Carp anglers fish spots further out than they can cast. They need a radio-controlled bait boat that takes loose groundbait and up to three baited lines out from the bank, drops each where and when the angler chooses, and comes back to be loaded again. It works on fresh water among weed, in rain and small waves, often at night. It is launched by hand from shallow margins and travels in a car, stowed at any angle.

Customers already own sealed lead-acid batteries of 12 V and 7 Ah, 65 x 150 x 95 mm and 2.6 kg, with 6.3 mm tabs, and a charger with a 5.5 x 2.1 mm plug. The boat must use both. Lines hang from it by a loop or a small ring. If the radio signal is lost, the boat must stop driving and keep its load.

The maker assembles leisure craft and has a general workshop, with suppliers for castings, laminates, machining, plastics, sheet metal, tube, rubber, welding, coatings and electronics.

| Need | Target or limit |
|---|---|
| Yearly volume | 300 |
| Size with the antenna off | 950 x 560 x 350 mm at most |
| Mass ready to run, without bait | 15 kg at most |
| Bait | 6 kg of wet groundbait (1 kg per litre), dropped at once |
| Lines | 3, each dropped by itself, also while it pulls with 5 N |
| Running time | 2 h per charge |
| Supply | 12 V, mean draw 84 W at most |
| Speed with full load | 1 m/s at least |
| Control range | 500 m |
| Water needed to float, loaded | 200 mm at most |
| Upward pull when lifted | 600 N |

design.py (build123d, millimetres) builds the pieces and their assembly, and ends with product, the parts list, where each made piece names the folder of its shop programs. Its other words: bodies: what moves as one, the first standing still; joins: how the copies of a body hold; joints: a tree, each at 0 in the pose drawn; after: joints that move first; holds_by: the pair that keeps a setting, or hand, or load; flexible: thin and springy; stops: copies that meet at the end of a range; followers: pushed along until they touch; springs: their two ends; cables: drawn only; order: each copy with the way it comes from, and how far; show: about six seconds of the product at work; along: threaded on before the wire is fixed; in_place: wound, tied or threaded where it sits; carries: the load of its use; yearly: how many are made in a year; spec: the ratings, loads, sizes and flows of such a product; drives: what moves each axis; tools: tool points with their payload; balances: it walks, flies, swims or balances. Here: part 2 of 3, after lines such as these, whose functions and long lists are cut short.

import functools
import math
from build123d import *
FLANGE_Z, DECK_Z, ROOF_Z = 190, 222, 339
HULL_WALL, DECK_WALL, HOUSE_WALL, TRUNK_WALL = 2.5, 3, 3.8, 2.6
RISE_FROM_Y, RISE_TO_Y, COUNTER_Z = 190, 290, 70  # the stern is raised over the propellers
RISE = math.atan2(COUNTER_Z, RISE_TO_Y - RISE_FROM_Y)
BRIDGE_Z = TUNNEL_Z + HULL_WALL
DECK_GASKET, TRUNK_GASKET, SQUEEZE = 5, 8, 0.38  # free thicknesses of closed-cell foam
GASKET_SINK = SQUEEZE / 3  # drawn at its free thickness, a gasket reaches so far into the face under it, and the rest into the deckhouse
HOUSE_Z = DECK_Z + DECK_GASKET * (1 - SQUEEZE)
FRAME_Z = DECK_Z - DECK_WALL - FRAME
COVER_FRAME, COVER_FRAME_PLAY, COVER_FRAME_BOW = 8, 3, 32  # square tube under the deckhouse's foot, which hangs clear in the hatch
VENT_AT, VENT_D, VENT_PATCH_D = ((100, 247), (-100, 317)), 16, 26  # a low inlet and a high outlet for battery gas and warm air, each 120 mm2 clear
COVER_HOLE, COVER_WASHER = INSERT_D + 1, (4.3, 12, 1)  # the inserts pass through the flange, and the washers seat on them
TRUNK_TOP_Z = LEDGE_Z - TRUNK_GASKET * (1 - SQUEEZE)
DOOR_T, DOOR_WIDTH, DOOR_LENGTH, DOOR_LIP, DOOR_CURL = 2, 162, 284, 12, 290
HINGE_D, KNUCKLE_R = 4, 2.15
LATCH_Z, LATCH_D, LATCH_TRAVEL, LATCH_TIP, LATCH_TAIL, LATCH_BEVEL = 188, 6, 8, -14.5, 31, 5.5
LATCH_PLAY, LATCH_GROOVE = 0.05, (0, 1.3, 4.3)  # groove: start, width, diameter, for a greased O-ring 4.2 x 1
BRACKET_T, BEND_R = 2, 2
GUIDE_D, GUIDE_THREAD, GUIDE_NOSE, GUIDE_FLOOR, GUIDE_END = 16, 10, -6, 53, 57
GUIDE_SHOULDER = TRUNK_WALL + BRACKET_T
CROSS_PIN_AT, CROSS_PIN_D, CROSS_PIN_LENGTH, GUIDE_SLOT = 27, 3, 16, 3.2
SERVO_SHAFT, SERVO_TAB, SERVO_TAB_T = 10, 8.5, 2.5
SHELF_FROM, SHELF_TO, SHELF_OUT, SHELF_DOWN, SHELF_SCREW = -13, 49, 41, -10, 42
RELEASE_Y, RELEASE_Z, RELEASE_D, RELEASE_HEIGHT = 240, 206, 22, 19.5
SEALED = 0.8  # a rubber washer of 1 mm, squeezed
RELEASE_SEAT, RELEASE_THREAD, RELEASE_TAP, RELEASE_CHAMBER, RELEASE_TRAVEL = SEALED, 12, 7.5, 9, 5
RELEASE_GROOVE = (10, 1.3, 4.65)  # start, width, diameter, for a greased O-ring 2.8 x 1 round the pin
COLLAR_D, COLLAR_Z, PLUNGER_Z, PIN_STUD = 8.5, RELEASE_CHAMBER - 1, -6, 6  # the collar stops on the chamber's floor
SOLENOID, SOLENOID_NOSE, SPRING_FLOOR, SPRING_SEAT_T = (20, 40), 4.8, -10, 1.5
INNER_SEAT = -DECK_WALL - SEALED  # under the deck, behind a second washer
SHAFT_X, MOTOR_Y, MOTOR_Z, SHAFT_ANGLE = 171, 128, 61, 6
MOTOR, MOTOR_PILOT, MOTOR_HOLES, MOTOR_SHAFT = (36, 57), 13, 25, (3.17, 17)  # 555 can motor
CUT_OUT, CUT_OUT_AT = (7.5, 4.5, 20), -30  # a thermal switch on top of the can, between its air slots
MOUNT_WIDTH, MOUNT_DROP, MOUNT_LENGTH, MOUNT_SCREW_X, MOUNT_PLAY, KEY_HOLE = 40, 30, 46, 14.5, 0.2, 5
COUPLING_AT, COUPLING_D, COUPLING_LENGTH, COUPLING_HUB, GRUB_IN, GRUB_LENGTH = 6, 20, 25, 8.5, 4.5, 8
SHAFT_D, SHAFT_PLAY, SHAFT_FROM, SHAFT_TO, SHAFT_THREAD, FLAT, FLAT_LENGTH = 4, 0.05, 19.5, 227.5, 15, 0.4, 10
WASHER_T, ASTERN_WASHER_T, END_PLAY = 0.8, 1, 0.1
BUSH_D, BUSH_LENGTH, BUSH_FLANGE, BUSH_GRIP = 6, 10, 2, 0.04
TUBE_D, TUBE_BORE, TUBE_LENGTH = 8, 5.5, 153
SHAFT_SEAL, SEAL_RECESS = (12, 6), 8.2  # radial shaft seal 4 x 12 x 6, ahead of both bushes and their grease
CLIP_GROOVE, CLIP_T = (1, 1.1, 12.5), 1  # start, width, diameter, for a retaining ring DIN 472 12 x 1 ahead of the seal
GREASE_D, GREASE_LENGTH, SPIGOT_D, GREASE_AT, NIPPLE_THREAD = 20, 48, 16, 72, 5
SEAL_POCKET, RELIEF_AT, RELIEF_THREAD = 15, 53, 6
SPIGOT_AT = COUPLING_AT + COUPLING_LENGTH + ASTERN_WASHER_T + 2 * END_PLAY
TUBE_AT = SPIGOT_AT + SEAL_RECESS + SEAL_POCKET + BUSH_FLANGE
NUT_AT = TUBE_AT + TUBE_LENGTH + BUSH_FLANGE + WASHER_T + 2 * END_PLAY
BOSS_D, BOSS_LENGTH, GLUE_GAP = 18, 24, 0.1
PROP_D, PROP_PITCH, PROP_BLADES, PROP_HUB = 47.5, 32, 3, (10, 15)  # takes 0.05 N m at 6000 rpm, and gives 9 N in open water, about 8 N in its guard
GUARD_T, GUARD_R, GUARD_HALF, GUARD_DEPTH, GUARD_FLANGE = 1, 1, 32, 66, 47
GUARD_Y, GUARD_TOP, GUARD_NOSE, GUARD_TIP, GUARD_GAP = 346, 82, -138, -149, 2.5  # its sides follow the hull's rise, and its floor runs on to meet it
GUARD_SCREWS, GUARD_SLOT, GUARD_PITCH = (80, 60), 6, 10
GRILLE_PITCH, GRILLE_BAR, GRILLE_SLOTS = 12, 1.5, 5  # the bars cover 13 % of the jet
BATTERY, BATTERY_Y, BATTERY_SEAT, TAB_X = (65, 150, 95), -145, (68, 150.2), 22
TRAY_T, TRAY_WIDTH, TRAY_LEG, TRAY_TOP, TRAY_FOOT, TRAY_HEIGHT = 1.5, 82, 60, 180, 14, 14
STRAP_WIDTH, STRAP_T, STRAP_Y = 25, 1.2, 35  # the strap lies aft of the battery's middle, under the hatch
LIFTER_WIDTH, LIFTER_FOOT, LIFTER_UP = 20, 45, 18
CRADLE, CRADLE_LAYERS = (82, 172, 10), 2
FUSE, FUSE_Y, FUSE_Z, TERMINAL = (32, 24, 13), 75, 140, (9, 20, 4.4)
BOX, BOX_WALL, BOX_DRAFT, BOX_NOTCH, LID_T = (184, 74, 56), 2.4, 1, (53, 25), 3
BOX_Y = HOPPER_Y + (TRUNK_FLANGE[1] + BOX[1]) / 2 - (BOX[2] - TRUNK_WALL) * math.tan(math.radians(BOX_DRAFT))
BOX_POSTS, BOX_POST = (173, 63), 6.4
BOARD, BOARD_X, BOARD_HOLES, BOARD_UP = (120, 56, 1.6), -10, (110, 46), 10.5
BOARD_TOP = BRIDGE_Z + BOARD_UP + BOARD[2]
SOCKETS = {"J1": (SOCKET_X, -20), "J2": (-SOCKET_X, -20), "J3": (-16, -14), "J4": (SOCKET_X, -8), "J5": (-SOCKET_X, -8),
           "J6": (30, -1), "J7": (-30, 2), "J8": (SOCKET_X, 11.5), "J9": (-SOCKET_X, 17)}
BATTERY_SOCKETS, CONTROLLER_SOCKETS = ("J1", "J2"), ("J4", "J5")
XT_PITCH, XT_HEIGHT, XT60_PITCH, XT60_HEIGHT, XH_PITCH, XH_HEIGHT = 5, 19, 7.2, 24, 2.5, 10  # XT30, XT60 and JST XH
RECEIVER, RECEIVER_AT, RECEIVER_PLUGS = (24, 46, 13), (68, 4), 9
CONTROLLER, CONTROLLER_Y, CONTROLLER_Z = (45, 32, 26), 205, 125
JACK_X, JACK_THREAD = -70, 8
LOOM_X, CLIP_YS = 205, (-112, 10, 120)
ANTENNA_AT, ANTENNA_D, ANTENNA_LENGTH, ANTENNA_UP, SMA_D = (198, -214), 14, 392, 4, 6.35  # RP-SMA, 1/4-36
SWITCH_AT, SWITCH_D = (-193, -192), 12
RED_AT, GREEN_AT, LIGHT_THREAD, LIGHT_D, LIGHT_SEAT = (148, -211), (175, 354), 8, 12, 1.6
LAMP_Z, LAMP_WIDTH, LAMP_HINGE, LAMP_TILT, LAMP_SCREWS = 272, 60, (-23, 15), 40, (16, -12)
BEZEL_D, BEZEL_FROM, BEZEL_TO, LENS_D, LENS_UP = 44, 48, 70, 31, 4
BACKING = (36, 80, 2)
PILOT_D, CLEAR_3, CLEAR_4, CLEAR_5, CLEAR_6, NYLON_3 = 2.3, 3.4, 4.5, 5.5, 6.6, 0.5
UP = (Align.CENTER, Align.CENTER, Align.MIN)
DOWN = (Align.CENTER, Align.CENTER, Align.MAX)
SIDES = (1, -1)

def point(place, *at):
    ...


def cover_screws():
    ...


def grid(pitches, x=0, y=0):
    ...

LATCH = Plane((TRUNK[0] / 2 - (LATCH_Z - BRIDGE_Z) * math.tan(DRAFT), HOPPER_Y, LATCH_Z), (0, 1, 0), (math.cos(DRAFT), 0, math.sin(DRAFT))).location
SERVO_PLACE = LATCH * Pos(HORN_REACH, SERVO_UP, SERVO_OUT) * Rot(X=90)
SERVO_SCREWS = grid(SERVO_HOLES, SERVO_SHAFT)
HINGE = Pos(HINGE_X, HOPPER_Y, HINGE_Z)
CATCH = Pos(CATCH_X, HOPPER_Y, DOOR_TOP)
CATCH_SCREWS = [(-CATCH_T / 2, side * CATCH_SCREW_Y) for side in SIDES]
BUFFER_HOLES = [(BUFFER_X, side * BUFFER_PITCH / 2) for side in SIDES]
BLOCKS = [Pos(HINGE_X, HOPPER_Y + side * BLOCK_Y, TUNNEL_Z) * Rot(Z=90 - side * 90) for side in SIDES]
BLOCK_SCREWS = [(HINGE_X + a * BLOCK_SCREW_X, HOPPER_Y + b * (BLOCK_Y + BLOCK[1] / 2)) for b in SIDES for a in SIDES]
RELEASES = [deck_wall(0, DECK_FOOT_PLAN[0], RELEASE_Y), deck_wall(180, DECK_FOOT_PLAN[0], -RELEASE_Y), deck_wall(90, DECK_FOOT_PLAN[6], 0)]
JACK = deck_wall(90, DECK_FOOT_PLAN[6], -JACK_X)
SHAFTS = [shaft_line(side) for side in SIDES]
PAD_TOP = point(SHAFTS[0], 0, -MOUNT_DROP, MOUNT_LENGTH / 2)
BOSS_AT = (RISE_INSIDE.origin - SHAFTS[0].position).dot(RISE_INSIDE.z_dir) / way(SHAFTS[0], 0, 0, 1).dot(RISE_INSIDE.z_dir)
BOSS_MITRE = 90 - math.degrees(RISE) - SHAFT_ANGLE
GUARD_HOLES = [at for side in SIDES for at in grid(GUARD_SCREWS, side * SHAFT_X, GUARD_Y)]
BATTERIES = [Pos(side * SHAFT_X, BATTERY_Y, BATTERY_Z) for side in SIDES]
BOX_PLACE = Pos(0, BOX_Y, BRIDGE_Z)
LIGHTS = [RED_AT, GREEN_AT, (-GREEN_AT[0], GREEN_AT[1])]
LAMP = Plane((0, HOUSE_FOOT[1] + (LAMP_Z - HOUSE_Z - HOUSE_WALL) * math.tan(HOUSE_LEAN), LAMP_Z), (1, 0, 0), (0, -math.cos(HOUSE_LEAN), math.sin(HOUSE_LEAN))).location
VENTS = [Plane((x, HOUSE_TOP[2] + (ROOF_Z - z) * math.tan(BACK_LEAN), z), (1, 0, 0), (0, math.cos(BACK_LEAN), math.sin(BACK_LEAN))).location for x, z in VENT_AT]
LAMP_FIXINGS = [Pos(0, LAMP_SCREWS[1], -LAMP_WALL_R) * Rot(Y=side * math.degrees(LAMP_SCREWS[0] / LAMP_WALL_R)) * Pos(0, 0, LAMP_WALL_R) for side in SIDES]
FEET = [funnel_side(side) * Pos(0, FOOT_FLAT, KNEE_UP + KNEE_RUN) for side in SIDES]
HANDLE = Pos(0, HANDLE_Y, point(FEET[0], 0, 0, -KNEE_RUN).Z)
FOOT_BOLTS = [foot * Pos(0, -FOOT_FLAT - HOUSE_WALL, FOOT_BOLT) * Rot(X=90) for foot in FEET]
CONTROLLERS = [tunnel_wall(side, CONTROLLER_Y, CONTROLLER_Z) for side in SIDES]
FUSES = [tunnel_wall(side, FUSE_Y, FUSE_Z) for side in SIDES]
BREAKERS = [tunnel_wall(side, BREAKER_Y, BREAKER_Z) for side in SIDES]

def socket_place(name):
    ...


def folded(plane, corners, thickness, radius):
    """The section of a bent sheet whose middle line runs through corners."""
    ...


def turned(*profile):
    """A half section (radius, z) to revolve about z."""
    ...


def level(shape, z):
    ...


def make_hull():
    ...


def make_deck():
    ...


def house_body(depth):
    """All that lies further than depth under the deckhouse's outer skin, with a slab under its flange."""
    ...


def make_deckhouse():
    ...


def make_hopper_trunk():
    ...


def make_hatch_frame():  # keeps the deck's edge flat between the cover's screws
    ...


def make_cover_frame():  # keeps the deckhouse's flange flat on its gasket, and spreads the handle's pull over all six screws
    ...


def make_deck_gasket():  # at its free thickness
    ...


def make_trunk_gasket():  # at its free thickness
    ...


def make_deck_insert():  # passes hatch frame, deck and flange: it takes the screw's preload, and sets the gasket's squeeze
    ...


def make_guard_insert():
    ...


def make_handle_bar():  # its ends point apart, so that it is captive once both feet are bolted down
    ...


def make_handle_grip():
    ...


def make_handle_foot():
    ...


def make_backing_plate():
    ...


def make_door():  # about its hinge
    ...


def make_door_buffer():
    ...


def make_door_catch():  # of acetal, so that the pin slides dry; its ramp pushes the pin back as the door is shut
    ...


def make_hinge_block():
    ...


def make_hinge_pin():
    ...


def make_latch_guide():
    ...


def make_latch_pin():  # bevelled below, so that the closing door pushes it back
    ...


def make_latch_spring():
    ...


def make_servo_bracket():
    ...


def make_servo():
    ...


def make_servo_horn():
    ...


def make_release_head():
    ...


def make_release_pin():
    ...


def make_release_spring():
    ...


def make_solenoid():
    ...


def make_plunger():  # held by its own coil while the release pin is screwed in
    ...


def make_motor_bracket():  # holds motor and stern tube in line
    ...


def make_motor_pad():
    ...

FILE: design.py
def make_motor():
    r, back, shaft = MOTOR[0] / 2, -MOTOR[1], MOTOR_SHAFT[0] / 2 + 0.03
    with BuildPart() as motor:
        revolve(turned((shaft, 3), (MOTOR_PILOT / 2, 3), (MOTOR_PILOT / 2, 0), (r - 1, 0), (r, -1), (r, back), (6, back), (6, back - 3), (shaft, back - 3),
                       (shaft, back + 4), (12, back + 4), (12, -6), (shaft, -6)), Axis.Z)
        with GridLocations(MOTOR_HOLES, 0, 2, 1):
            Hole(1.5, 5)
            with Locations((0, 0, back)):
                Box(0.6, 4.8, 6, align=DOWN)
        with Locations((0, 0, -13), (0, 0, back + 11)):
            Box(2 * r, 12, 5, mode=Mode.SUBTRACT)  # the fan's air slots
    return motor.part


def make_motor_rotor():
    r, back = MOTOR_SHAFT[0] / 2, -MOTOR[1]
    with BuildPart() as rotor:
        revolve(turned((0, back - 3), (r, back - 3), (r, back + 4.1), (4, back + 4.1), (4, back + 14), (11.5, back + 14), (11.5, -10), (3, -10), (3, -6.1), (r, -6.1), (r, MOTOR_SHAFT[1]), (0, MOTOR_SHAFT[1])), Axis.Z)
        with Locations((0, r - FLAT, MOTOR_SHAFT[1])):
            Box(4, 2, FLAT_LENGTH, align=(Align.CENTER, Align.MIN, Align.MAX), mode=Mode.SUBTRACT)
    return rotor.part


def make_motor_cut_out():  # with its bed of heat-conducting epoxy
    with BuildPart() as switch:
        with Locations((0, MOTOR[0] / 2 + CUT_OUT[1], 0)):
            Box(CUT_OUT[0], CUT_OUT[1] + 1, CUT_OUT[2], align=(Align.CENTER, Align.MAX, Align.CENTER))
        fillet(switch.edges().filter_by(Axis.Z).group_by(Axis.Y)[-1], 1)
        Cylinder(MOTOR[0] / 2, CUT_OUT[2], mode=Mode.SUBTRACT)
    return switch.part


COUPLING_BORES = (3.2, SHAFT_D)
GRUBS = [(GRUB_IN, MOTOR_SHAFT[0] / 2 - FLAT), (COUPLING_LENGTH - GRUB_IN, (SHAFT_D - SHAFT_PLAY) / 2 - FLAT)]


def make_coupling():  # two jawed hubs and the rubber spider between them as one piece
    r, small, large, step = COUPLING_D / 2, COUPLING_BORES[0] / 2, COUPLING_BORES[1] / 2, COUPLING_LENGTH / 2
    with BuildPart() as coupling:
        revolve(turned((small + 0.3, 0), (r - 0.4, 0), (r, 0.4), (r, COUPLING_LENGTH - 0.4), (r - 0.4, COUPLING_LENGTH), (large + 0.3, COUPLING_LENGTH), (large, COUPLING_LENGTH - 0.3),
                       (large, step), (small, step), (small, 0.3)), Axis.Z)
        with Locations((0, 0, step)), PolarLocations(r, 4, 45):
            Box(2, 3, COUPLING_LENGTH - 2 * COUPLING_HUB, mode=Mode.SUBTRACT)
        with BuildSketch(Plane.ZX):
            with Locations([(z, 0) for z, _ in GRUBS]):
                Circle(2)
        extrude(amount=r, mode=Mode.SUBTRACT)
    return coupling.part


SHAFT_LENGTH = SHAFT_TO - SHAFT_FROM


def make_propeller_shaft():  # M4 for a model propeller
    r, thread = (SHAFT_D - SHAFT_PLAY) / 2, SHAFT_D / 2
    with BuildPart() as shaft:
        revolve(turned((0, 0), (r - 0.3, 0), (r, 0.3), (r, SHAFT_LENGTH - SHAFT_THREAD), (thread, SHAFT_LENGTH - SHAFT_THREAD), (thread, SHAFT_LENGTH - 0.5), (thread - 0.5, SHAFT_LENGTH), (0, SHAFT_LENGTH)), Axis.Z)
        with Locations((0, r - FLAT, 0)):
            Box(4, 2, FLAT_LENGTH, align=(Align.CENTER, Align.MIN, Align.MIN), mode=Mode.SUBTRACT)
    return shaft.part


BUSH_SEAT = BUSH_LENGTH + 1


def make_stern_tube():  # packed with grease
    r, seat, inside = TUBE_D / 2, BUSH_D / 2, TUBE_BORE / 2
    end = [(inside, BUSH_SEAT), (seat, BUSH_SEAT), (seat, 0.3), (seat + 0.3, 0), (r, 0)]
    with BuildPart() as tube:
        revolve(turned(*end, *[(x, TUBE_LENGTH - z) for x, z in end[::-1]]), Axis.Z)
        with BuildSketch(Plane.ZX):
            with Locations((GREASE_AT - TUBE_AT, 0)):
                Circle(1.25)
        extrude(amount=r, mode=Mode.SUBTRACT)
    return tube.part


def make_shaft_bush():
    r, inside, flange = (BUSH_D + BUSH_GRIP) / 2, SHAFT_D / 2, TUBE_D / 2 - 0.1
    with BuildPart() as bush:
        revolve(turned((inside + 0.3, -BUSH_FLANGE), (flange, -BUSH_FLANGE), (flange, 0), (r, 0), (r, BUSH_LENGTH - 0.4), (r - 0.3, BUSH_LENGTH), (inside + 0.3, BUSH_LENGTH),
                       (inside, BUSH_LENGTH - 0.3), (inside, 0.3 - BUSH_FLANGE)), Axis.Z)
    return bush.part


SPIGOT_LENGTH = MOUNT_LENGTH - SPIGOT_AT


def make_grease_collar():  # its open front takes the shaft seal and its clip, which come out when the motor is off
    r, spigot, recess, inside = GREASE_D / 2, SPIGOT_D / 2, SHAFT_SEAL[0] / 2, (TUBE_D + GLUE_GAP) / 2
    with BuildPart() as collar:
        revolve(turned((recess + 0.3, 0), (spigot - 0.3, 0), (spigot, 0.3), (spigot, SPIGOT_LENGTH), (r, SPIGOT_LENGTH), (r, GREASE_LENGTH - 0.4), (r - 0.4, GREASE_LENGTH),
                       (inside + 0.4, GREASE_LENGTH), (inside, GREASE_LENGTH - 0.4), (inside, SEAL_RECESS), (recess, SEAL_RECESS), (recess, 0.3)), Axis.Z)
        with Locations((0, 0, CLIP_GROOVE[0])):
            Cylinder(CLIP_GROOVE[2] / 2, CLIP_GROOVE[1], align=UP, mode=Mode.SUBTRACT)
        with BuildSketch(Plane.ZX):
            with Locations((GREASE_AT - SPIGOT_AT, 0)):
                Circle(NIPPLE_THREAD / 2)
            with Locations((RELIEF_AT - SPIGOT_AT, 0)):
                Circle(RELIEF_THREAD / 2)
        extrude(amount=GREASE_D, mode=Mode.SUBTRACT)
    return collar.part


def make_shaft_seal():  # its lip faces the grease
    r, width, lip = SHAFT_SEAL[0] / 2, SHAFT_SEAL[1], SHAFT_D / 2 - 0.15
    with BuildPart() as seal:
        revolve(turned((lip + 0.7, 0), (r, 0), (r, width), (r - 1.2, width), (r - 1.2, 1.4), (lip + 1.6, 1.4), (lip + 1.6, width - 1), (lip + 0.7, width - 1), (lip, width - 1.8), (lip + 0.7, 2)), Axis.Z)
    return seal.part


def make_grease_nipple():
    with BuildPart() as nipple:
        with BuildSketch():
            RegularPolygon(3.5, 6, major_radius=False)
        extrude(amount=3)
        revolve(turned((0, -4.5), (NIPPLE_THREAD / 2, -4.5), (NIPPLE_THREAD / 2, 3), (2, 5.5), (3.2, 7), (3.2, 8), (1.8, 10), (0, 10)), Axis.Z)
    return nipple.part


def make_relief_valve():  # drawn shut, with its poppet and spring left out
    with BuildPart() as valve:
        with BuildSketch():
            RegularPolygon(4, 6, major_radius=False)
        extrude(amount=4)
        revolve(turned((0, -5), (RELIEF_THREAD / 2, -5), (RELIEF_THREAD / 2, 7), (1.5, 7), (1.5, 7.5), (2.5, 7.5), (2.5, 8.5), (0, 8.5)), Axis.Z)
        Cylinder(1.5, 10, mode=Mode.SUBTRACT)
    return valve.part


def make_tube_boss():
    with BuildPart() as boss:
        Cylinder(BOSS_D / 2, 2 * BOSS_LENGTH)
        Hole((TUBE_D + GLUE_GAP) / 2)
        split(bisect_by=Plane(Rot(X=BOSS_MITRE)), keep=Keep.BOTTOM)
    return boss.part


@functools.cache
def make_port_propeller():
    hub, length = PROP_HUB[0] / 2, PROP_HUB[1]
    stations = ((0.16, 10, 2), (0.4, 16, 1.8), (0.62, 20, 1.4), (0.82, 17, 1.1), (0.94, 10, 0.9), (0.99, 3, 0.6))  # share of the radius, chord, thickness
    with BuildPart() as blade:
        for share, chord, thickness in stations:
            radius = share * PROP_D / 2
            with BuildSketch(Plane((radius, 0, length / 2), (0, 1, 0), (1, 0, 0))):
                Ellipse(chord / 2, thickness / 2, rotation=-math.degrees(math.atan2(PROP_PITCH, 2 * math.pi * radius)))
        loft()
    with BuildPart() as prop:
        with PolarLocations(0, PROP_BLADES):
            add(blade.part)
        revolve(turned((0, 0), (hub - 1, 0), (hub, 1), (hub, length - 1), (hub - 1.2, length + 3), (1, length + 7), (0, length + 7)), Axis.Z)
        Cylinder(SHAFT_D / 2, length - 2, align=UP, mode=Mode.SUBTRACT)
    return prop.part


def make_starboard_propeller():
    port = make_port_propeller()
    with BuildPart() as prop:
        mirror(port, Plane.XZ)
    return prop.part


GUARD_END, GUARD_WEB, GUARD_RAIL, GUARD_BROW, GUARD_ROWS = GUARD_TOP / 2, 7, 4, -4, 17
GRILLE_Y, GRILLE_NECK, GRILLE_HEIGHT = GUARD_END + 2.5, 2 * GUARD_HALF - 5, GUARD_DEPTH - 4


def guard_edge(y):
    """How high a side of the guard reaches at y, ahead of its flange: it keeps close under the hull's rise."""
    return min((GUARD_Y + y - RISE_FROM_Y) * math.tan(RISE) - COUNTER_Z - GUARD_GAP, GUARD_BROW)


def guard_side():
    """A side of the guard in (y, z), with upright slots that shorten toward its nose; a rail parts the long ones."""
    bottom, rail = GUARD_WEB - GUARD_DEPTH, -GUARD_DEPTH / 2
    knee = GUARD_NOSE + (GUARD_BROW - guard_edge(GUARD_NOSE)) / math.tan(RISE)
    with BuildSketch(mode=Mode.PRIVATE) as side:
        with BuildLine():
            Polyline((GUARD_END, 0), (-GUARD_END, 0), (-GUARD_END, GUARD_BROW), (knee, GUARD_BROW), (GUARD_NOSE, guard_edge(GUARD_NOSE)), (GUARD_NOSE, -GUARD_DEPTH), (GUARD_END, -GUARD_DEPTH), close=True)
        make_face()
        for k in range(GUARD_ROWS):
            y = GUARD_END - GUARD_WEB - k * GUARD_PITCH
            top = guard_edge(y) - GUARD_RAIL
            for low, high in ((bottom, min(top, rail - GUARD_RAIL / 2)), (rail + GUARD_RAIL / 2, top)):
                if high - low > GUARD_SLOT + 1:
                    with Locations((y, (low + high) / 2)):
                        SlotOverall(high - low, GUARD_SLOT, rotation=90, mode=Mode.SUBTRACT)
    return side.sketch.face()


def guard_floor_slots():
    length = GUARD_HALF - GUARD_WEB - GUARD_RAIL / 2
    with BuildSketch(mode=Mode.PRIVATE) as slots:
        with Locations((0, (GUARD_END + GUARD_NOSE) / 2)), GridLocations(length + GUARD_RAIL, GUARD_PITCH, 2, GUARD_ROWS):
            SlotOverall(length, GUARD_SLOT)
    return slots.sketch


def guard_grille():
    """The guard's aft end in (x, height); pushed, its shoulders bear on the sides."""
    length = GRILLE_HEIGHT - GUARD_WEB - GUARD_RAIL
    with BuildSketch(mode=Mode.PRIVATE) as grille:
        Rectangle(GRILLE_NECK, GUARD_WEB, align=(Align.CENTER, Align.MIN))
        with Locations((0, GRILLE_HEIGHT)):
            RectangleRounded(2 * GUARD_HALF, GRILLE_HEIGHT - GUARD_RAIL, 2, align=(Align.CENTER, Align.MAX))
        with Locations((0, GUARD_WEB + length / 2)), GridLocations(GRILLE_PITCH, 0, GRILLE_SLOTS, 1):
            RectangleRounded(GRILLE_PITCH - GRILLE_BAR, length, 2, mode=Mode.SUBTRACT)
    return grille.sketch.face()


def make_weed_guard():
    half, mid, side, slots, end = GUARD_HALF - GUARD_T / 2, GUARD_T / 2, guard_side(), guard_floor_slots(), guard_grille()
    hat = folded(Plane.XZ.offset(-GUARD_END), [(-GUARD_FLANGE, -mid), (-half, -mid), (-half, mid - GUARD_DEPTH), (half, mid - GUARD_DEPTH), (half, -mid), (GUARD_FLANGE, -mid)], GUARD_T, GUARD_R)
    heel = folded(Plane.YZ, [(GUARD_END, mid - GUARD_DEPTH), (GRILLE_Y - mid, mid - GUARD_DEPTH), (GRILLE_Y - mid, GRILLE_HEIGHT - GUARD_DEPTH)], GUARD_T, GUARD_R)
    with BuildPart() as grille:
        extrude(heel, GUARD_HALF, both=True)
        extrude(Pos(0, GRILLE_Y, -GUARD_DEPTH) * Rot(X=90) * end, GRILLE_Y - GUARD_END, dir=(0, -1, 0), mode=Mode.INTERSECT)
    with BuildPart() as guard:
        extrude(hat, GUARD_END - GUARD_NOSE, dir=(0, -1, 0))
        with BuildSketch(Plane.YZ):
            add(side)
        extrude(amount=GUARD_FLANGE, both=True, mode=Mode.INTERSECT)
        add(grille.part)
        with Locations((0, GUARD_TIP, -GUARD_DEPTH)):
            Box(GRILLE_NECK, GUARD_NOSE - GUARD_TIP, GUARD_T, align=(Align.CENTER, Align.MIN, Align.MIN))
        with BuildSketch(Plane.XY.offset(-GUARD_DEPTH)):
            add(slots)
        extrude(amount=GUARD_T, mode=Mode.SUBTRACT)
        with Locations(grid(GUARD_SCREWS)):
            Hole(CLEAR_4 / 2, GUARD_T)
    return guard.part


# Batteries

STRAP_SLOT = (3, STRAP_WIDTH + 3)
STRAP_X = (BATTERY[0] + STRAP_T) / 2


def make_battery_tray():
    mid, leg, low = -TRAY_T / 2, (TRAY_TOP - TRAY_T) / 2, TRAY_T / 2 - TRAY_HEIGHT
    toe = TRAY_TOP / 2 + TRAY_FOOT
    section = folded(Plane.YZ, [(-toe, low), (-leg, low), (-leg, mid), (leg, mid), (leg, low), (toe, low)], TRAY_T, TRAY_T)
    with BuildPart() as tray:
        extrude(section, TRAY_LEG / 2, both=True)
        with BuildSketch():
            RectangleRounded(TRAY_WIDTH, TRAY_TOP - 4 * TRAY_T, 8)
        extrude(amount=-TRAY_T)
        with BuildSketch():
            with Locations((0, STRAP_Y)), GridLocations(2 * STRAP_X, 0, 2, 1):
                SlotCenterToCenter(STRAP_SLOT[1], STRAP_SLOT[0], rotation=90)
        extrude(amount=-TRAY_T, mode=Mode.SUBTRACT)
    return tray.part


def make_battery_cradle():  # one layer, cut from sheet
    with BuildPart() as cradle:
        with BuildSketch():
            RectangleRounded(CRADLE[0], CRADLE[1], 8)
            RectangleRounded(*BATTERY_SEAT, 3, mode=Mode.SUBTRACT)
        extrude(amount=CRADLE[2])
    return cradle.part


TAB_Y, TAB_Z = BATTERY[1] / 2 - 12, BATTERY[2] + 4


def make_battery():
    with BuildPart() as battery:
        with BuildSketch():
            RectangleRounded(BATTERY[0], BATTERY[1], 3)
        extrude(amount=BATTERY[2])
        with Locations([(side * TAB_X, TAB_Y - 10, BATTERY[2]) for side in SIDES]):
            Box(6.3, 3, TAB_Z - BATTERY[2], align=UP)
        with Locations([(side * TAB_X, TAB_Y, TAB_Z) for side in SIDES]):
            Box(6.3, 11.5, 0.8, align=(Align.CENTER, Align.MAX, Align.CENTER))
    return battery.part


def make_battery_terminal():  # its jaws are a little closer than the tab is thick
    with BuildPart() as terminal:
        with Locations((0, -8, 0)):
            Box(*TERMINAL, align=(Align.CENTER, Align.MIN, Align.CENTER))
        fillet(terminal.edges().filter_by(Axis.Y), 1.5)
        Box(6.4, 8, 0.75, align=(Align.CENTER, Align.MAX, Align.CENTER), mode=Mode.SUBTRACT)
    return terminal.part


def make_fuse_holder():  # also for a motor's blade breaker
    with BuildPart() as holder:
        with BuildSketch():
            RectangleRounded(FUSE[0], FUSE[1], 3)
        extrude(amount=FUSE[2])
        fillet(level(holder.part, FUSE[2]), 1.5)
    return holder.part


def make_battery_strap():
    height = BATTERY[2] + TRAY_T
    with BuildPart() as strap:
        with BuildSketch(Plane.XZ):
            with Locations((0, height / 2 - TRAY_T)):
                RectangleRounded(BATTERY[0] + 2 * STRAP_T, height + 2 * STRAP_T, STRAP_T)
                Rectangle(BATTERY[0], height, mode=Mode.SUBTRACT)
        extrude(amount=STRAP_WIDTH / 2, both=True)
    return strap.part


def make_battery_lifter():  # a carrying loop from end to end
    end, top = (BATTERY[1] + STRAP_T) / 2, BATTERY[2]
    half = [(end, LIFTER_FOOT), (end, top + 4), (end / 2, top + LIFTER_UP)]
    section = folded(Plane.YZ, [*half, *((-y, z) for y, z in half[::-1])], STRAP_T, 3)
    with BuildPart() as lifter:
        extrude(section, LIFTER_WIDTH / 2, both=True)
    return lifter.part


# Electronics

def box_body():
    with BuildPart() as body:
        with BuildSketch(Plane.XY.offset(BOX[2])):
            RectangleRounded(BOX[0], BOX[1], 5)
        extrude(amount=-BOX[2], taper=BOX_DRAFT)
        fillet(level(body.part, 0), 2)
    return body.part


def make_electronics_box():  # its corner posts are cored from below
    outside = box_body()
    with BuildPart() as box:
        add(outside)
        with BuildSketch(Plane.XY.offset(BOX[2])) as room:
            Rectangle(BOX[0] - 2 * BOX_WALL, BOX[1] - 2 * BOX_WALL)
            with Locations(grid(BOX_POSTS)):
                Rectangle(BOX_POST, BOX_POST, mode=Mode.SUBTRACT)
            fillet(room.vertices(), 2)
        extrude(amount=BOX_WALL - BOX[2], taper=BOX_DRAFT, mode=Mode.SUBTRACT)
        with BuildSketch(Plane.YZ) as notch:
            with Locations((0, BOX[2])):
                Trapezoid(*BOX_NOTCH, 87, rotation=180, align=(Align.CENTER, Align.MIN))
            fillet(notch.vertices().group_by(Axis.Y)[0], 3)
        extrude(amount=BOX[0], both=True, mode=Mode.SUBTRACT)
        with Locations([(*at, BOX_WALL) for at in grid(BOARD_HOLES, BOARD_X)]):
            Cone(3.1, 3, BOARD_UP - BOX_WALL, align=UP)
        fillet(level(box.part, BOX_WALL), 1)
        with Locations([(*at, BOARD_UP) for at in grid(BOARD_HOLES, BOARD_X)]):
            Hole(PILOT_D / 2, 8.6)
        with Locations([(*at, BOX[2]) for at in grid(BOX_POSTS)]):
            Hole(PILOT_D / 2, 7.5)
        with Locations(grid(BOX_POSTS)):
            Cone(2.5, 1.9, BOX[2] - 10, align=UP, mode=Mode.SUBTRACT)
    return box.part


def make_box_lid():
    with BuildPart() as lid:
        with BuildSketch():
            RectangleRounded(BOX[0], BOX[1], 5)
            with Locations(grid(BOX_POSTS)):
                Circle(CLEAR_3 / 2, mode=Mode.SUBTRACT)
        extrude(amount=LID_T)
    return lid.part


def make_distribution_board():
    with BuildPart() as board:
        with BuildSketch():
            Rectangle(BOARD[0], BOARD[1])
            with Locations(grid(BOARD_HOLES)):
                Circle(1.6, mode=Mode.SUBTRACT)
            with Locations([SOCKETS[name] for name in BATTERY_SOCKETS + CONTROLLER_SOCKETS]), GridLocations(0, XT_PITCH, 1, 2):
                Circle(1.35, mode=Mode.SUBTRACT)
            with Locations(SOCKETS["J3"]), GridLocations(0, XT60_PITCH, 1, 2):
                Circle(2.25, mode=Mode.SUBTRACT)
        extrude(amount=BOARD[2])
    return board.part


def xt_plug(width, length, height):
    """An XT plug in its socket, keyed by one round end."""
    with BuildPart() as plug:
        with BuildSketch() as outline:
            Rectangle(width, length)
            fillet(outline.vertices().group_by(Axis.Y)[-1], width / 2 - 0.4)
        extrude(amount=height)
    return plug.part


def make_power_plug():  # plug and socket as one
    return xt_plug(5.2, 10.2, XT_HEIGHT)


def make_switch_plug():  # plug and socket as one
    return xt_plug(8.2, 15.6, XT60_HEIGHT)


def signal_plug(ways):
    """A JST XH plug in its socket, with the ribs that key it."""
    length = (ways + 1) * XH_PITCH
    with BuildPart() as plug:
        Box(5.8, length, 7, align=UP)
        Box(4, length - 1.6, XH_HEIGHT, align=UP)
        with Locations([(2.4, side * (ways - 1) * XH_PITCH / 2, 0) for side in SIDES]):
            Box(1, 0.8, XH_HEIGHT - 1, align=UP)
    return plug.part


def make_receiver():
    with BuildPart() as receiver:
        with BuildSketch():
            RectangleRounded(RECEIVER[0], RECEIVER[1], 2)
        extrude(amount=RECEIVER[2])
        with Locations((0, 0, RECEIVER[2])):
            Box(8, RECEIVER[1] - 2, RECEIVER_PLUGS, align=UP)
    return receiver.part


def make_speed_controller():
    with BuildPart() as controller:
        with BuildSketch():
            RectangleRounded(CONTROLLER[0], CONTROLLER[1], 3)
        extrude(amount=CONTROLLER[2])
        with Locations((0, 0, CONTROLLER[2])), GridLocations(0, 4, 1, 7):
            Box(CONTROLLER[0], 2.4, 7, align=DOWN, mode=Mode.SUBTRACT)
    return controller.part


def make_charge_socket():
    with BuildPart() as jack:
        revolve(turned((0, -13), (3.25, -13), (3.25, -8), (4, -8), (4, 0), (5, 0), (5, 2), (2.85, 2), (2.85, -7), (1, -7), (1, 1), (0, 1)), Axis.Z)
    return jack.part


def make_socket_cap():
    with BuildPart() as cap:
        revolve(turned((0, 0), (1.5, 0), (1.5, -5), (2.6, -5), (3.2, -4), (3.2, 0), (5.5, 0), (5.5, 1.2), (0, 1.2)), Axis.Z)
    return cap.part


def make_vent_patch():
    with BuildPart() as patch:
        Cylinder(VENT_PATCH_D / 2, 0.4, align=DOWN)
    return patch.part


def make_cable_clip():
    with BuildPart() as clip:
        Box(18, 18, 1.5, align=DOWN)
        with BuildSketch(Plane.XZ):
            with Locations((0, -5)):
                RectangleRounded(13, 9, 2)
                RectangleRounded(10.6, 6.6, 1, mode=Mode.SUBTRACT)
        extrude(amount=4, both=True)
    return clip.part


# Deck fittings

def make_antenna():
    r = ANTENNA_D / 2
    with BuildPart() as antenna:
        revolve(turned((0, 7), (SMA_D / 2, 7), (SMA_D / 2, 0), (r - 1, 0), (r, 1), (r, 28), (r - 0.7, 29), (r, 30), (r - 0.3, 290), (3.6, ANTENNA_LENGTH - 20), (3.2, ANTENNA_LENGTH - 2), (2, ANTENNA_LENGTH), (0, ANTENNA_LENGTH)), Axis.Z)
    return antenna.part


def make_antenna_socket():
    with BuildPart() as socket:
        with BuildSketch(Plane.XY.offset(INNER_SEAT)):
            RegularPolygon(5.5, 6, major_radius=False)
        extrude(amount=-2.5)
        revolve(turned((0, -14), (2, -14), (2, INNER_SEAT), (SMA_D / 2, INNER_SEAT), (SMA_D / 2, ANTENNA_UP + 7), (0, ANTENNA_UP + 7)), Axis.Z)
    return socket.part


SWITCH_BODY, SWITCH_TAB = (16, 28, 18), 9


def make_main_switch():  # body and lever as one
    with BuildPart() as switch:
        with Locations((0, 0, -DECK_WALL)):
            Box(*SWITCH_BODY, align=DOWN)
        revolve(turned((0, -DECK_WALL), (SWITCH_D / 2, -DECK_WALL), (SWITCH_D / 2, 5.5), (1.6, 5.5), (2, 24), (0, 25)), Axis.Z)
        with Locations([(side * 4, SWITCH_TAB, -DECK_WALL - SWITCH_BODY[2]) for side in SIDES]):
            Box(0.8, 6.3, 8, align=DOWN)
    return switch.part


def make_switch_boot():
    with BuildPart() as boot:
        with BuildSketch():
            RegularPolygon(9, 6, major_radius=False)
        extrude(amount=5)
        revolve(turned((0, 0), (10, 0), (10, 1.5), (8.5, 1.5), (8.5, 6), (4.5, 10), (3.6, 16), (3.4, 25), (2.2, 27), (0, 27.5)), Axis.Z)
        revolve(turned((0, 0), (SWITCH_D / 2, 0), (SWITCH_D / 2, 6), (2.2, 8), (2.2, 25.3), (0, 25.3)), Axis.Z, mode=Mode.SUBTRACT)
    return boot.part


LIGHT_SHANK = 15


def make_light():
    r = LIGHT_D / 2
    with BuildPart() as light:
        Cylinder(r, 15, align=UP)
        fillet(light.edges().sort_by(Axis.Z)[-1], r - 0.5)
        Cylinder(LIGHT_THREAD / 2, LIGHT_SHANK, align=DOWN)
    return light.part


KNUCKLE, KNUCKLE_HALF, LAMP_BACK, LAMP_FRONT = 6.5, 11, 7, 37
NOSE_D, NOSE_TO, NOSE_BEAD, BEZEL_LIP = 36, 58, 3, BEZEL_TO - 2  # the bezel is captive on a bead, and holds the reflector

def make_lamp_base():
    y, z = LAMP_HINGE
    wall = LAMP.inverse() * house_body(0)
    with BuildPart() as base:
        with BuildSketch(Plane.XY.offset(-4)):
            with Locations((0, y - KNUCKLE)):
                RectangleRounded(LAMP_WIDTH, 40, 5, align=(Align.CENTER, Align.MIN))
        extrude(amount=LAMP_BACK + 4)
        with BuildSketch(Plane.YZ):
            with Locations((y, z)):
                Circle(KNUCKLE)
                Rectangle(2 * KNUCKLE, z - LAMP_BACK, align=(Align.CENTER, Align.MAX))
        extrude(amount=LAMP_WIDTH / 2 - 3, both=True)
        with Locations((0, y, LAMP_BACK)):
            Box(2 * KNUCKLE_HALF + 0.4, 20, 20, align=UP, mode=Mode.SUBTRACT)
        with Locations(Pos(0, y, z) * Rot(Y=90)):
            Cylinder(2, 2 * KNUCKLE_HALF + 2)
        add(wall, mode=Mode.SUBTRACT)
        with Locations(LAMP_FIXINGS):
            Cylinder(PILOT_D / 2, 13.5, mode=Mode.SUBTRACT)
    return base.part


def make_lamp_body():
    y, z = LAMP_HINGE
    with BuildPart() as body:
        with BuildSketch(Plane.XY.offset(LAMP_BACK)):
            with Locations((0, 4)):
                RectangleRounded(LAMP_WIDTH + 2, 38, 15)
        extrude(amount=LAMP_FRONT - LAMP_BACK)
        fillet(body.faces().sort_by(Axis.Z)[-1].edges(), 7)
        with Locations((0, LENS_UP, LAMP_FRONT - 7)):
            Cylinder(NOSE_D / 2, NOSE_TO - LAMP_FRONT + 7, align=UP)
        with Locations((0, LENS_UP, NOSE_TO)):
            Cylinder(NOSE_D / 2 + 1, NOSE_BEAD, align=DOWN)
        with Locations(Pos(0, 23, 20) * Rot(X=-90)):
            Cylinder(5, 3)
        with BuildSketch(Plane.YZ):
            with Locations((y, z)):
                Circle(KNUCKLE - 0.5)
                Rectangle(14, 2 * KNUCKLE - 1, align=(Align.MIN, Align.CENTER))
                Circle(2.05, mode=Mode.SUBTRACT)
        extrude(amount=KNUCKLE_HALF, both=True)
    return body.part


def make_lamp_bezel():
    r, lens = BEZEL_D / 2, LENS_D / 2
    with BuildPart() as bezel:
        revolve(turned((NOSE_D / 2, BEZEL_FROM), (r - 1, BEZEL_FROM), (r, BEZEL_FROM + 1), (r, BEZEL_TO - 3), (r - 2.5, BEZEL_TO), (lens + 1, BEZEL_TO), (lens, BEZEL_TO - 1), (lens, BEZEL_LIP), (NOSE_D / 2, BEZEL_LIP)), Axis.Z)
        with Locations((0, 0, NOSE_TO)):
            Cylinder(NOSE_D / 2 + 1, NOSE_BEAD, align=DOWN, mode=Mode.SUBTRACT)
        with Locations((0, 0, BEZEL_FROM + 3)), PolarLocations(r + 0.4, 16):
            Cylinder(1.2, 12, align=UP, mode=Mode.SUBTRACT)
    return bezel.part


def make_lamp_reflector():
    lens, floor = LENS_D / 2, BEZEL_TO - 7
    with BuildPart() as reflector:
        revolve(turned((0, NOSE_TO), (NOSE_D / 2 - 0.1, NOSE_TO), (NOSE_D / 2 - 0.1, BEZEL_LIP), (lens - 1, BEZEL_LIP), (10, floor), (0, floor)), Axis.Z)
        with BuildSketch(Plane.XY.offset(floor)):
            Circle(2.5)
            with PolarLocations(6.3, 6):
                Circle(2.5)
        extrude(amount=4)
        fillet(level(reflector.part, floor + 4), 2)
    return reflector.part


# Standard parts

def screw(d, length, head_d, head_h, key=0, dome=0.0):
    with BuildPart() as part:
        Cylinder(head_d / 2, head_h, align=UP)
        chamfer(part.edges().sort_by(Axis.Z)[-1], dome or 0.3)
        Cylinder(d / 2, length, align=DOWN)
        with BuildSketch(Plane.XY.offset(head_h)):
            if key:
                RegularPolygon(key / 2, 6, major_radius=False)
            else:
                Rectangle(head_d / 2, 0.7)
                Rectangle(0.7, head_d / 2)
        extrude(amount=-0.55 * head_h, mode=Mode.SUBTRACT)
    return part.part


def tapping_screw(length):
    return screw(2.9, length, 5.5, 2.4, dome=1)


def grub_screw(d, length):
    with BuildPart() as part:
        Cylinder(d / 2, length, align=DOWN)
        chamfer(part.edges().sort_by(Axis.Z)[0], 0.45)
        with BuildSketch():
            RegularPolygon(d / 4, 6, major_radius=False)
        extrude(amount=-1.5, mode=Mode.SUBTRACT)
    return part.part


def nut(d, flats, height):
    with BuildPart() as part:
        with BuildSketch():
            RegularPolygon(flats / 2, 6, major_radius=False)
            Circle(d / 2, mode=Mode.SUBTRACT)
        extrude(amount=height)
    return part.part


def washer(inside, outside, thickness):
    with BuildPart() as part:
        Cylinder(outside / 2, thickness, align=UP)
        Hole(inside / 2)
    return part.part


def dowel(d, length):
    with BuildPart() as part:
        Cylinder(d / 2, length, align=UP)
        chamfer(part.edges().filter_by(GeomType.CIRCLE), d / 10)
    return part.part


def make_seal_clip():  # as it sits in its groove
    r = CLIP_GROOVE[2] / 2
    with BuildPart() as clip:
        with BuildSketch():
            Circle(r)
            with Locations((0, 0.35)):
                Circle(r - 1.35, mode=Mode.SUBTRACT)
            with Locations((0, r - 1.9)), GridLocations(4.6, 0, 2, 1):
                Circle(1.3)
                Circle(0.6, mode=Mode.SUBTRACT)
            Rectangle(2, r, align=(Align.CENTER, Align.MIN), mode=Mode.SUBTRACT)
        extrude(amount=CLIP_T)
    return clip.part


def o_ring(inside, cord):
    with BuildPart() as part:
        Torus((inside + cord) / 2, cord / 2)
    return part.part


if __name__ == "__main__":
    flip, upward = Rot(X=180), Rot(X=-90)
    tapping_6, tapping_9, tapping_13 = tapping_screw(6.5), tapping_screw(9.5), tapping_screw(13)
    washer_3, nut_8, light = washer(3.2, 7, NYLON_3), nut(8, 13, 4), make_light()
    lid_z = BOX[2] + LID_T
    lamp_axis = LAMP * Pos(0, LENS_UP, 0)

    def copies(piece, places):
        return [place * piece for place in places]

    assembly = Compound(children=[
        Location() * make_hull(),  # Hull-1
        Location() * make_deck(),  # Deck-1
        Location() * make_deckhouse(),  # Deckhouse-1
        Location() * make_hopper_trunk(),  # Hopper trunk-1
        Pos(Z=DECK_Z - GASKET_SINK * DECK_GASKET) * make_deck_gasket(),  # Deck gasket-1
        Pos(Z=TRUNK_TOP_Z - GASKET_SINK * TRUNK_GASKET) * make_trunk_gasket(),  # Trunk gasket-1
        Pos(Z=FRAME_Z) * make_hatch_frame(),  # Hatch frame-1
        Pos(Z=HOUSE_Z - COVER_FRAME) * make_cover_frame(),  # Cover frame-1
        *copies(make_deck_insert(), [Pos(*at, FRAME_Z) for at in cover_screws()]),  # Deck insert
        *copies(washer(*COVER_WASHER), [Pos(*at, HOUSE_Z + HOUSE_WALL) for at in cover_screws()]),  # Cover washer
        *copies(screw(4, 8, 7.6, 2.2, 2.5, 1.6), [Pos(*at, HOUSE_Z + HOUSE_WALL + COVER_WASHER[2]) for at in cover_screws()]),  # Cover screw
        HANDLE * make_handle_bar(),  # Handle bar-1
        HANDLE * make_handle_grip(),  # Handle grip-1
        *copies(make_handle_foot(), FEET),  # Handle foot
        *copies(make_backing_plate(), FOOT_BOLTS),  # Backing plate
        *copies(washer(5.3, 10, 1), [place * Pos(Z=BACKING[2]) for place in FOOT_BOLTS]),  # Handle washer
        *copies(screw(5, 14, 8.5, 5, 4), [place * Pos(Z=BACKING[2] + 1) for place in FOOT_BOLTS]),  # Handle bolt
        HINGE * make_door(),  # Door-1
        CATCH * make_door_catch(),  # Door catch-1
        *copies(tapping_9, [CATCH * Pos(*at, -DOOR_T) * flip for at in CATCH_SCREWS]),  # Catch screw
        *copies(make_door_buffer(), [HINGE * Pos(*at, KNUCKLE_R) for at in BUFFER_HOLES]),  # Door buffer
        *copies(screw(6, 8, 10.5, 3.3, 4, 2.4), [HINGE * Pos(*at, KNUCKLE_R + DOOR_T) for at in BUFFER_HOLES]),  # Buffer screw
        HINGE * upward * make_hinge_pin(),  # Hinge pin-1
        *copies(make_hinge_block(), BLOCKS),  # Hinge block
        *copies(washer_3, [Pos(*at, BRIDGE_Z + TRUNK_WALL) for at in BLOCK_SCREWS]),  # Hinge washer
        *copies(tapping_13, [Pos(*at, BRIDGE_Z + TRUNK_WALL + NYLON_3) for at in BLOCK_SCREWS]),  # Hinge screw
        LATCH * make_latch_guide(),  # Latch guide-1
        LATCH * make_latch_pin(),  # Latch pin-1
        LATCH * Pos(Z=LATCH_GROOVE[0] + LATCH_GROOVE[1] / 2) * o_ring(4.2, 1),  # Latch seal-1
        LATCH * Pos(Z=LATCH_TAIL) * make_latch_spring(),  # Latch spring-1
        LATCH * Pos(0, -2.5, CROSS_PIN_AT) * upward * dowel(CROSS_PIN_D, CROSS_PIN_LENGTH),  # Cross pin-1
        LATCH * flip * washer(GUIDE_THREAD + 0.2, 16, 1),  # Guide washer-1
        LATCH * flip * Pos(Z=1) * nut(GUIDE_THREAD, 16, 5),  # Guide nut-1
        LATCH * make_servo_bracket(),  # Servo bracket-1
        LATCH * Pos(SHELF_SCREW, 0, 0) * flip * washer_3,  # Bracket washer-1
        LATCH * Pos(SHELF_SCREW, 0, -NYLON_3) * flip * screw(3, 10, 5.7, 1.65, 2, 1.2),  # Bracket screw-1
        LATCH * Pos(SHELF_SCREW, 0, GUIDE_SHOULDER) * nut(3, 5.5, 4),  # Bracket nut-1
        SERVO_PLACE * make_servo(),  # Servo-1
        SERVO_PLACE * make_servo_horn(),  # Servo horn-1
        *copies(tapping_6, [SERVO_PLACE * Pos(*at, -SERVO_TAB - SERVO_TAB_T) * flip for at in SERVO_SCREWS]),  # Servo screw
        *copies(make_release_head(), RELEASES),  # Release head
        *copies(washer(RELEASE_THREAD, RELEASE_D - 2, 1), [*RELEASES, *(place * Pos(Z=-DECK_WALL) * flip for place in RELEASES)]),  # Release seal
        *copies(o_ring(2.8, 1), [place * Pos(Z=RELEASE_GROOVE[0] + RELEASE_GROOVE[1] / 2) for place in RELEASES]),  # Pin seal
        *copies(make_release_pin(), RELEASES),  # Release pin
        *copies(make_release_spring(), [place * Pos(Z=SPRING_FLOOR) for place in RELEASES]),  # Release spring
        *copies(make_solenoid(), RELEASES),  # Solenoid
        *copies(make_plunger(), [place * Pos(Z=PLUNGER_Z) for place in RELEASES]),  # Plunger
        *copies(make_motor_pad(), [Pos(side * SHAFT_X, PAD_TOP.Y, HULL_WALL) for side in SIDES]),  # Motor pad
        *copies(make_motor_bracket(), SHAFTS),  # Motor bracket
        *copies(tapping_13, [shaft * Pos(side * MOUNT_SCREW_X, BRACKET_T - MOUNT_DROP, MOUNT_LENGTH / 2) * upward for shaft in SHAFTS for side in SIDES]),  # Pad screw
        *copies(make_motor(), SHAFTS),  # Motor
        *copies(make_motor_rotor(), SHAFTS),  # Motor rotor
        *copies(make_motor_cut_out(), [shaft * Pos(Z=CUT_OUT_AT) for shaft in SHAFTS]),  # Motor cut-out
        *copies(screw(3, 6, 5.5, 3, 2.5), [shaft * Pos(side * MOTOR_HOLES / 2, 0, BRACKET_T) for shaft in SHAFTS for side in SIDES]),  # Motor screw
        *copies(make_coupling(), [shaft * Pos(Z=COUPLING_AT) for shaft in SHAFTS]),  # Coupling
        *copies(grub_screw(4, GRUB_LENGTH), [shaft * Pos(0, flat + GRUB_LENGTH, COUPLING_AT + z) * upward for shaft in SHAFTS for z, flat in GRUBS]),  # Grub screw
        *copies(make_propeller_shaft(), [shaft * Pos(Z=SHAFT_FROM) for shaft in SHAFTS]),  # Propeller shaft
        *copies(make_stern_tube(), [shaft * Pos(Z=TUBE_AT) for shaft in SHAFTS]),  # Stern tube
        *copies(make_shaft_bush(), [shaft * end for shaft in SHAFTS for end in (Pos(Z=TUBE_AT), Pos(Z=TUBE_AT + TUBE_LENGTH) * flip)]),  # Shaft bush
        *copies(make_shaft_seal(), [shaft * Pos(Z=SPIGOT_AT + SEAL_RECESS - SHAFT_SEAL[1]) for shaft in SHAFTS]),  # Shaft seal
        *copies(make_seal_clip(), [shaft * Pos(Z=SPIGOT_AT + CLIP_GROOVE[0]) for shaft in SHAFTS]),  # Seal clip
        *copies(washer(4.3, 9, WASHER_T), [shaft * Pos(Z=NUT_AT - END_PLAY - WASHER_T) for shaft in SHAFTS]),  # Thrust washer
        *copies(washer(4.3, SPIGOT_D, ASTERN_WASHER_T), [shaft * Pos(Z=SPIGOT_AT - END_PLAY - ASTERN_WASHER_T) for shaft in SHAFTS]),  # Astern washer
        *copies(make_grease_collar(), [shaft * Pos(Z=SPIGOT_AT) for shaft in SHAFTS]),  # Grease collar
        *copies(make_grease_nipple(), [shaft * Pos(0, GREASE_D / 2, GREASE_AT) * upward for shaft in SHAFTS]),  # Grease nipple
        *copies(make_relief_valve(), [shaft * Pos(0, GREASE_D / 2, RELIEF_AT) * upward for shaft in SHAFTS]),  # Relief valve
        *copies(make_tube_boss(), [shaft * Pos(Z=BOSS_AT) for shaft in SHAFTS]),  # Tube boss
        *copies(nut(4, 7, 3.2), [shaft * Pos(Z=NUT_AT) for shaft in SHAFTS]),  # Lock nut
        SHAFTS[0] * Pos(Z=NUT_AT + 3.2) * make_port_propeller(),  # Port propeller-1
        SHAFTS[1] * Pos(Z=NUT_AT + 3.2) * make_starboard_propeller(),  # Starboard propeller-1
        *copies(make_weed_guard(), [Pos(side * SHAFT_X, GUARD_Y, COUNTER_Z) for side in SIDES]),  # Weed guard
        *copies(make_guard_insert(), [Pos(*at, COUNTER_Z + HULL_WALL) * flip for at in GUARD_HOLES]),  # Guard insert
        *copies(screw(4, 8, 7.6, 2.2, 2.5, 1.6), [Pos(*at, COUNTER_Z - GUARD_T) * flip for at in GUARD_HOLES]),  # Guard screw
        *copies(make_battery_tray(), BATTERIES),  # Battery tray
        *copies(make_battery_cradle(), [place * Pos(Z=k * CRADLE[2]) for place in BATTERIES for k in range(CRADLE_LAYERS)]),  # Battery cradle
        *copies(make_battery(), BATTERIES),  # Battery
        *copies(make_battery_strap(), [place * Pos(Y=STRAP_Y) for place in BATTERIES]),  # Battery strap
        *copies(make_battery_lifter(), BATTERIES),  # Battery lifter
        *copies(make_battery_terminal(), [place * Pos(side * TAB_X, TAB_Y, TAB_Z) for place in BATTERIES for side in SIDES]),  # Battery terminal
        *copies(make_fuse_holder(), FUSES),  # Fuse holder
        *copies(make_fuse_holder(), BREAKERS),  # Motor breaker
        BOX_PLACE * make_electronics_box(),  # Electronics box-1
        BOX_PLACE * Pos(Z=BOX[2]) * make_box_lid(),  # Box lid-1
        *copies(tapping_9, [BOX_PLACE * Pos(*at, lid_z) for at in grid(BOX_POSTS)]),  # Lid screw
        BOX_PLACE * Pos(BOARD_X, 0, BOARD_UP) * make_distribution_board(),  # Distribution board-1
        *copies(tapping_9, [Pos(*at, BOARD_TOP) for at in grid(BOARD_HOLES, BOARD_X, BOX_Y)]),  # Board screw
        *copies(make_power_plug(), [socket_place(name) for name in BATTERY_SOCKETS]),  # Power plug
        *copies(make_power_plug(), [socket_place(name) for name in CONTROLLER_SOCKETS]),  # Controller plug
        socket_place("J3") * make_switch_plug(),  # Switch plug-1
        socket_place("J6") * signal_plug(5),  # Receiver plug-1
        socket_place("J9") * signal_plug(4),  # Signal plug-1
        socket_place("J7") * signal_plug(2),  # Charge plug-1
        socket_place("J8") * signal_plug(8),  # Deck plug-1
        BOX_PLACE * Pos(*RECEIVER_AT, BOX_WALL) * make_receiver(),  # Receiver-1
        *copies(make_speed_controller(), CONTROLLERS),  # Speed controller
        JACK * washer(JACK_THREAD, 12, 1),  # Socket seal-1
        JACK * Pos(Z=SEALED) * make_charge_socket(),  # Charge socket-1
        JACK * Pos(Z=SEALED + 2) * make_socket_cap(),  # Socket cap-1
        JACK * Pos(Z=-DECK_WALL) * flip * nut_8,  # Socket nut-1
        *copies(make_vent_patch(), [vent * Pos(Z=-HOUSE_WALL) for vent in VENTS]),  # Vent patch
        *copies(make_cable_clip(), [Pos(side * LOOM_X, y, DECK_Z - DECK_WALL) for side in SIDES for y in CLIP_YS]),  # Cable clip
        Pos(*ANTENNA_AT, DECK_Z + ANTENNA_UP) * make_antenna(),  # Antenna-1
        Pos(*ANTENNA_AT, DECK_Z) * make_antenna_socket(),  # Antenna socket-1
        Pos(*ANTENNA_AT, DECK_Z - DECK_WALL) * flip * washer(SMA_D, 11, 1),  # Antenna seal-1
        Pos(*ANTENNA_AT, DECK_Z) * nut(SMA_D, 8, 3),  # Antenna nut-1
        Pos(*SWITCH_AT, DECK_Z) * make_main_switch(),  # Main switch-1
        Pos(*SWITCH_AT, DECK_Z) * make_switch_boot(),  # Switch boot-1
        Pos(*LIGHTS[0], DECK_Z + LIGHT_SEAT) * light,  # Red light-1
        *copies(light, [Pos(*at, DECK_Z + LIGHT_SEAT) for at in LIGHTS[1:]]),  # Green light
        *copies(washer(8.4, 16, LIGHT_SEAT), [Pos(*at, DECK_Z) for at in LIGHTS]),  # Light seal
        *copies(nut_8, [Pos(*at, DECK_Z - DECK_WALL) * flip for at in LIGHTS]),  # Light nut
        LAMP * make_lamp_base(),  # Lamp base-1
        LAMP * make_lamp_body(),  # Lamp body-1
        lamp_axis * make_lamp_bezel(),  # Lamp bezel-1
        lamp_axis * make_lamp_reflector(),  # Lamp reflector-1
        *copies(washer_3, [LAMP * fixing * Pos(Z=-HOUSE_WALL) * flip for fixing in LAMP_FIXINGS]),  # Lamp washer
        *copies(tapping_9, [LAMP * fixing * Pos(Z=-HOUSE_WALL - NYLON_3) * flip for fixing in LAMP_FIXINGS]),  # Lamp screw
    ])


def names(piece, *numbers):
    return [f"{piece}-{n}" for n in numbers]


def upto(piece, count):
    return names(piece, *range(1, count + 1))


def made(folder, material, finish, **more):
    return {"folder": folder, "material": material, "finish": finish, **more}


def thread(male, d, pitch, start, end):
    return {"male": male, "d": d, "pitch": pitch, "from": start, "to": end}


def axial(male, d, pitch, start, end):
    return thread(male, d, pitch, [0, 0, start], [0, 0, end])


def put(copies, toward, travel):
    return {"put": [copies] if isinstance(copies, str) else copies, "from": toward, "travel": travel}


def lead(d, finish, *corners):
    """A cable in straight runs, with a bend of four diameters' radius at each corner."""
    points = [Vector(corner) for corner in corners]
    ways = [(b - a).normalized() for a, b in zip(points, points[1:])]
    through = [(points[0], ways[0])]
    for corner, before, after in zip(points[1:], ways, ways[1:]):
        back = 4 * d * math.tan(math.radians(before.get_angle(after)) / 2)
        through += [(corner - before * back, before), (corner + after * back, after)]
    return {"d": d, "finish": finish, "through": [["boat", at, heading] for at, heading in [*through, (points[-1], ways[-1])]]}


MAIN_D, POWER_D, CORE_D, SIGNAL_D, COAX_D = 3.6, 3, 1.4, 2.2, 2  # 2.5 mm2, 1.5 mm2, 0.25 mm2, radio leads, RG178
MAIN_Z, POWER_Z, TWIN_Z, SIGNAL_Z, LOOM_Z = 224, 216, 211.5, 207, DECK_Z - DECK_WALL - 5
POLES = ((-1, "red rubber"), (1, "black rubber"))


def from_socket(name, lane, height, run_z, x):
    """Up from a plug on the board, and along the box to x."""
    top = point(socket_place(name), 0, lane, height)
    return top, (top.X, top.Y, run_z), (x, top.Y, run_z)


def from_receiver(lane, x):
    top = point(BOX_PLACE, RECEIVER_AT[0], lane, BOX_WALL + RECEIVER[2] + RECEIVER_PLUGS)
    return top, (top.X, top.Y, SIGNAL_Z), (x, top.Y, SIGNAL_Z)


def to_loom(start, x):
    """Forward from the box, under the hatch frame, and through the clips under the deck at x."""
    return (start, 222, FRAME_Z - 8), (x, 180, FRAME_Z - 8), (x, CLIP_YS[-1] + 20, LOOM_Z), (x, CLIP_YS[0] - 20, LOOM_Z)


def drive_wiring(side, battery_socket, controller_socket):
    k, cables = SIDES.index(side), []
    for pole, finish in POLES:
        tab = point(BATTERIES[k], pole * TAB_X, TAB_Y - 8 + TERMINAL[1], TAB_Z)  # both batteries have their plus tab to starboard
        run = from_socket(battery_socket, pole * XT_PITCH / 2, XT_HEIGHT, POWER_Z, side * (146 + 3 * pole))
        x, y, _ = run[-1]
        if pole < 0:
            aft, fore = (point(FUSES[k], end * side * FUSE[0] / 2, 0, FUSE[2] / 2) for end in SIDES)
            cables.append(lead(POWER_D, finish, *run, (x, y, 152), (x, 170, 152), aft + Vector(0, 25, 0), aft))
            cables.append(lead(POWER_D, finish, fore, fore - Vector(0, 20, 0), tab + Vector(0, 25, 0), tab))
        else:
            cables.append(lead(POWER_D, finish, *run, (x, y, 152), (x, 150, 152), tab + Vector(0, 60, 0), tab))
        inlet = point(CONTROLLERS[k], side * CONTROLLER[0] / 2, 0, 13 + 3 * pole)
        run = from_socket(controller_socket, pole * XT_PITCH / 2, XT_HEIGHT, POWER_Z, inlet.X)
        cables.append(lead(POWER_D, finish, *run, (inlet.X, run[0].Y, inlet.Z), inlet))
        outlet, brush = point(CONTROLLERS[k], -side * CONTROLLER[0] / 2, 5 * pole, 12), point(SHAFTS[k], -side * pole * MOTOR_HOLES / 2, 2.4, -MOTOR[1] - 3)
        if pole < 0:
            aft, fore = (point(BREAKERS[k], end * side * FUSE[0] / 2, 0, FUSE[2] / 2) for end in SIDES)
            cables.append(lead(POWER_D, "yellow rubber", outlet, outlet - Vector(0, 8, 0), aft + Vector(0, 8, 0), aft))
            cables.append(lead(POWER_D, "yellow rubber", fore, fore - Vector(0, 14, 0), (brush.X, brush.Y, 106), brush))
        else:
            aft, fore = (point(SHAFTS[k], 0, (MOTOR[0] + CUT_OUT[1]) / 2, CUT_OUT_AT + end * CUT_OUT[2] / 2) for end in SIDES)
            cables.append(lead(POWER_D, "blue rubber", outlet, (outlet.X, 168, outlet.Z), aft + Vector(0, 30, 15), aft + Vector(0, 8, 0), aft))
            tip = point(SHAFTS[k], -side * MOTOR_HOLES / 2, 0, -MOTOR[1] - 6)
            cables.append(lead(POWER_D, "blue rubber", fore, fore + Vector(0, -45, 7), tip + Vector(0, -20, 0), tip))
    signal = point(CONTROLLERS[k], side * CONTROLLER[0] / 2, 11, 5)
    run = from_receiver(-8 if side > 0 else 24, signal.X)
    return [*cables, lead(SIGNAL_D, "white rubber", *run, (signal.X, run[0].Y, signal.Z), signal)]


def cores(colours, pitch, *corners):
    """Thin cores that leave their plug side by side along y, and keep their distance round every corner."""
    points, across = [Vector(corner) for corner in corners], Vector(0, pitch, 0)
    ways, shifts = [(b - a).normalized() for a, b in zip(points, points[1:])], [across]
    for before, after in zip(ways, ways[1:]):
        mitre = (before + after).normalized()
        shifts.append(across - before * across.dot(mitre) / before.dot(mitre))
        across -= mitre * 2 * across.dot(mitre)
    return [lead(CORE_D, f"{colour} rubber", *(at + shift * (k - (len(colours) - 1) / 2) for at, shift in zip(points, [*shifts, across]))) for k, colour in enumerate(colours)]


def twin(socket, lane, x, *corners):
    return cores(("red", "black"), XH_PITCH, *from_socket(socket, lane, XH_HEIGHT, TWIN_Z, x), *corners)


def deck_wiring(side, socket, release_lane, light_lane):
    k = SIDES.index(side)
    end, behind = (point(RELEASES[k], 0, 0, INNER_SEAT - SOLENOID[1] - d) for d in (0, 15))
    x, y = LIGHTS[1 + k]
    return [*twin(socket, release_lane, side * 136, (side * 160, BOX_Y + SOCKETS[socket][1] + release_lane - 8, 192), (side * 164, behind.Y + 8, behind.Z), behind, end),
            *twin(socket, light_lane, side * 150, (side * 150, 325, 186), (x, y, 186), (x, y, DECK_Z + LIGHT_SEAT - LIGHT_SHANK))]
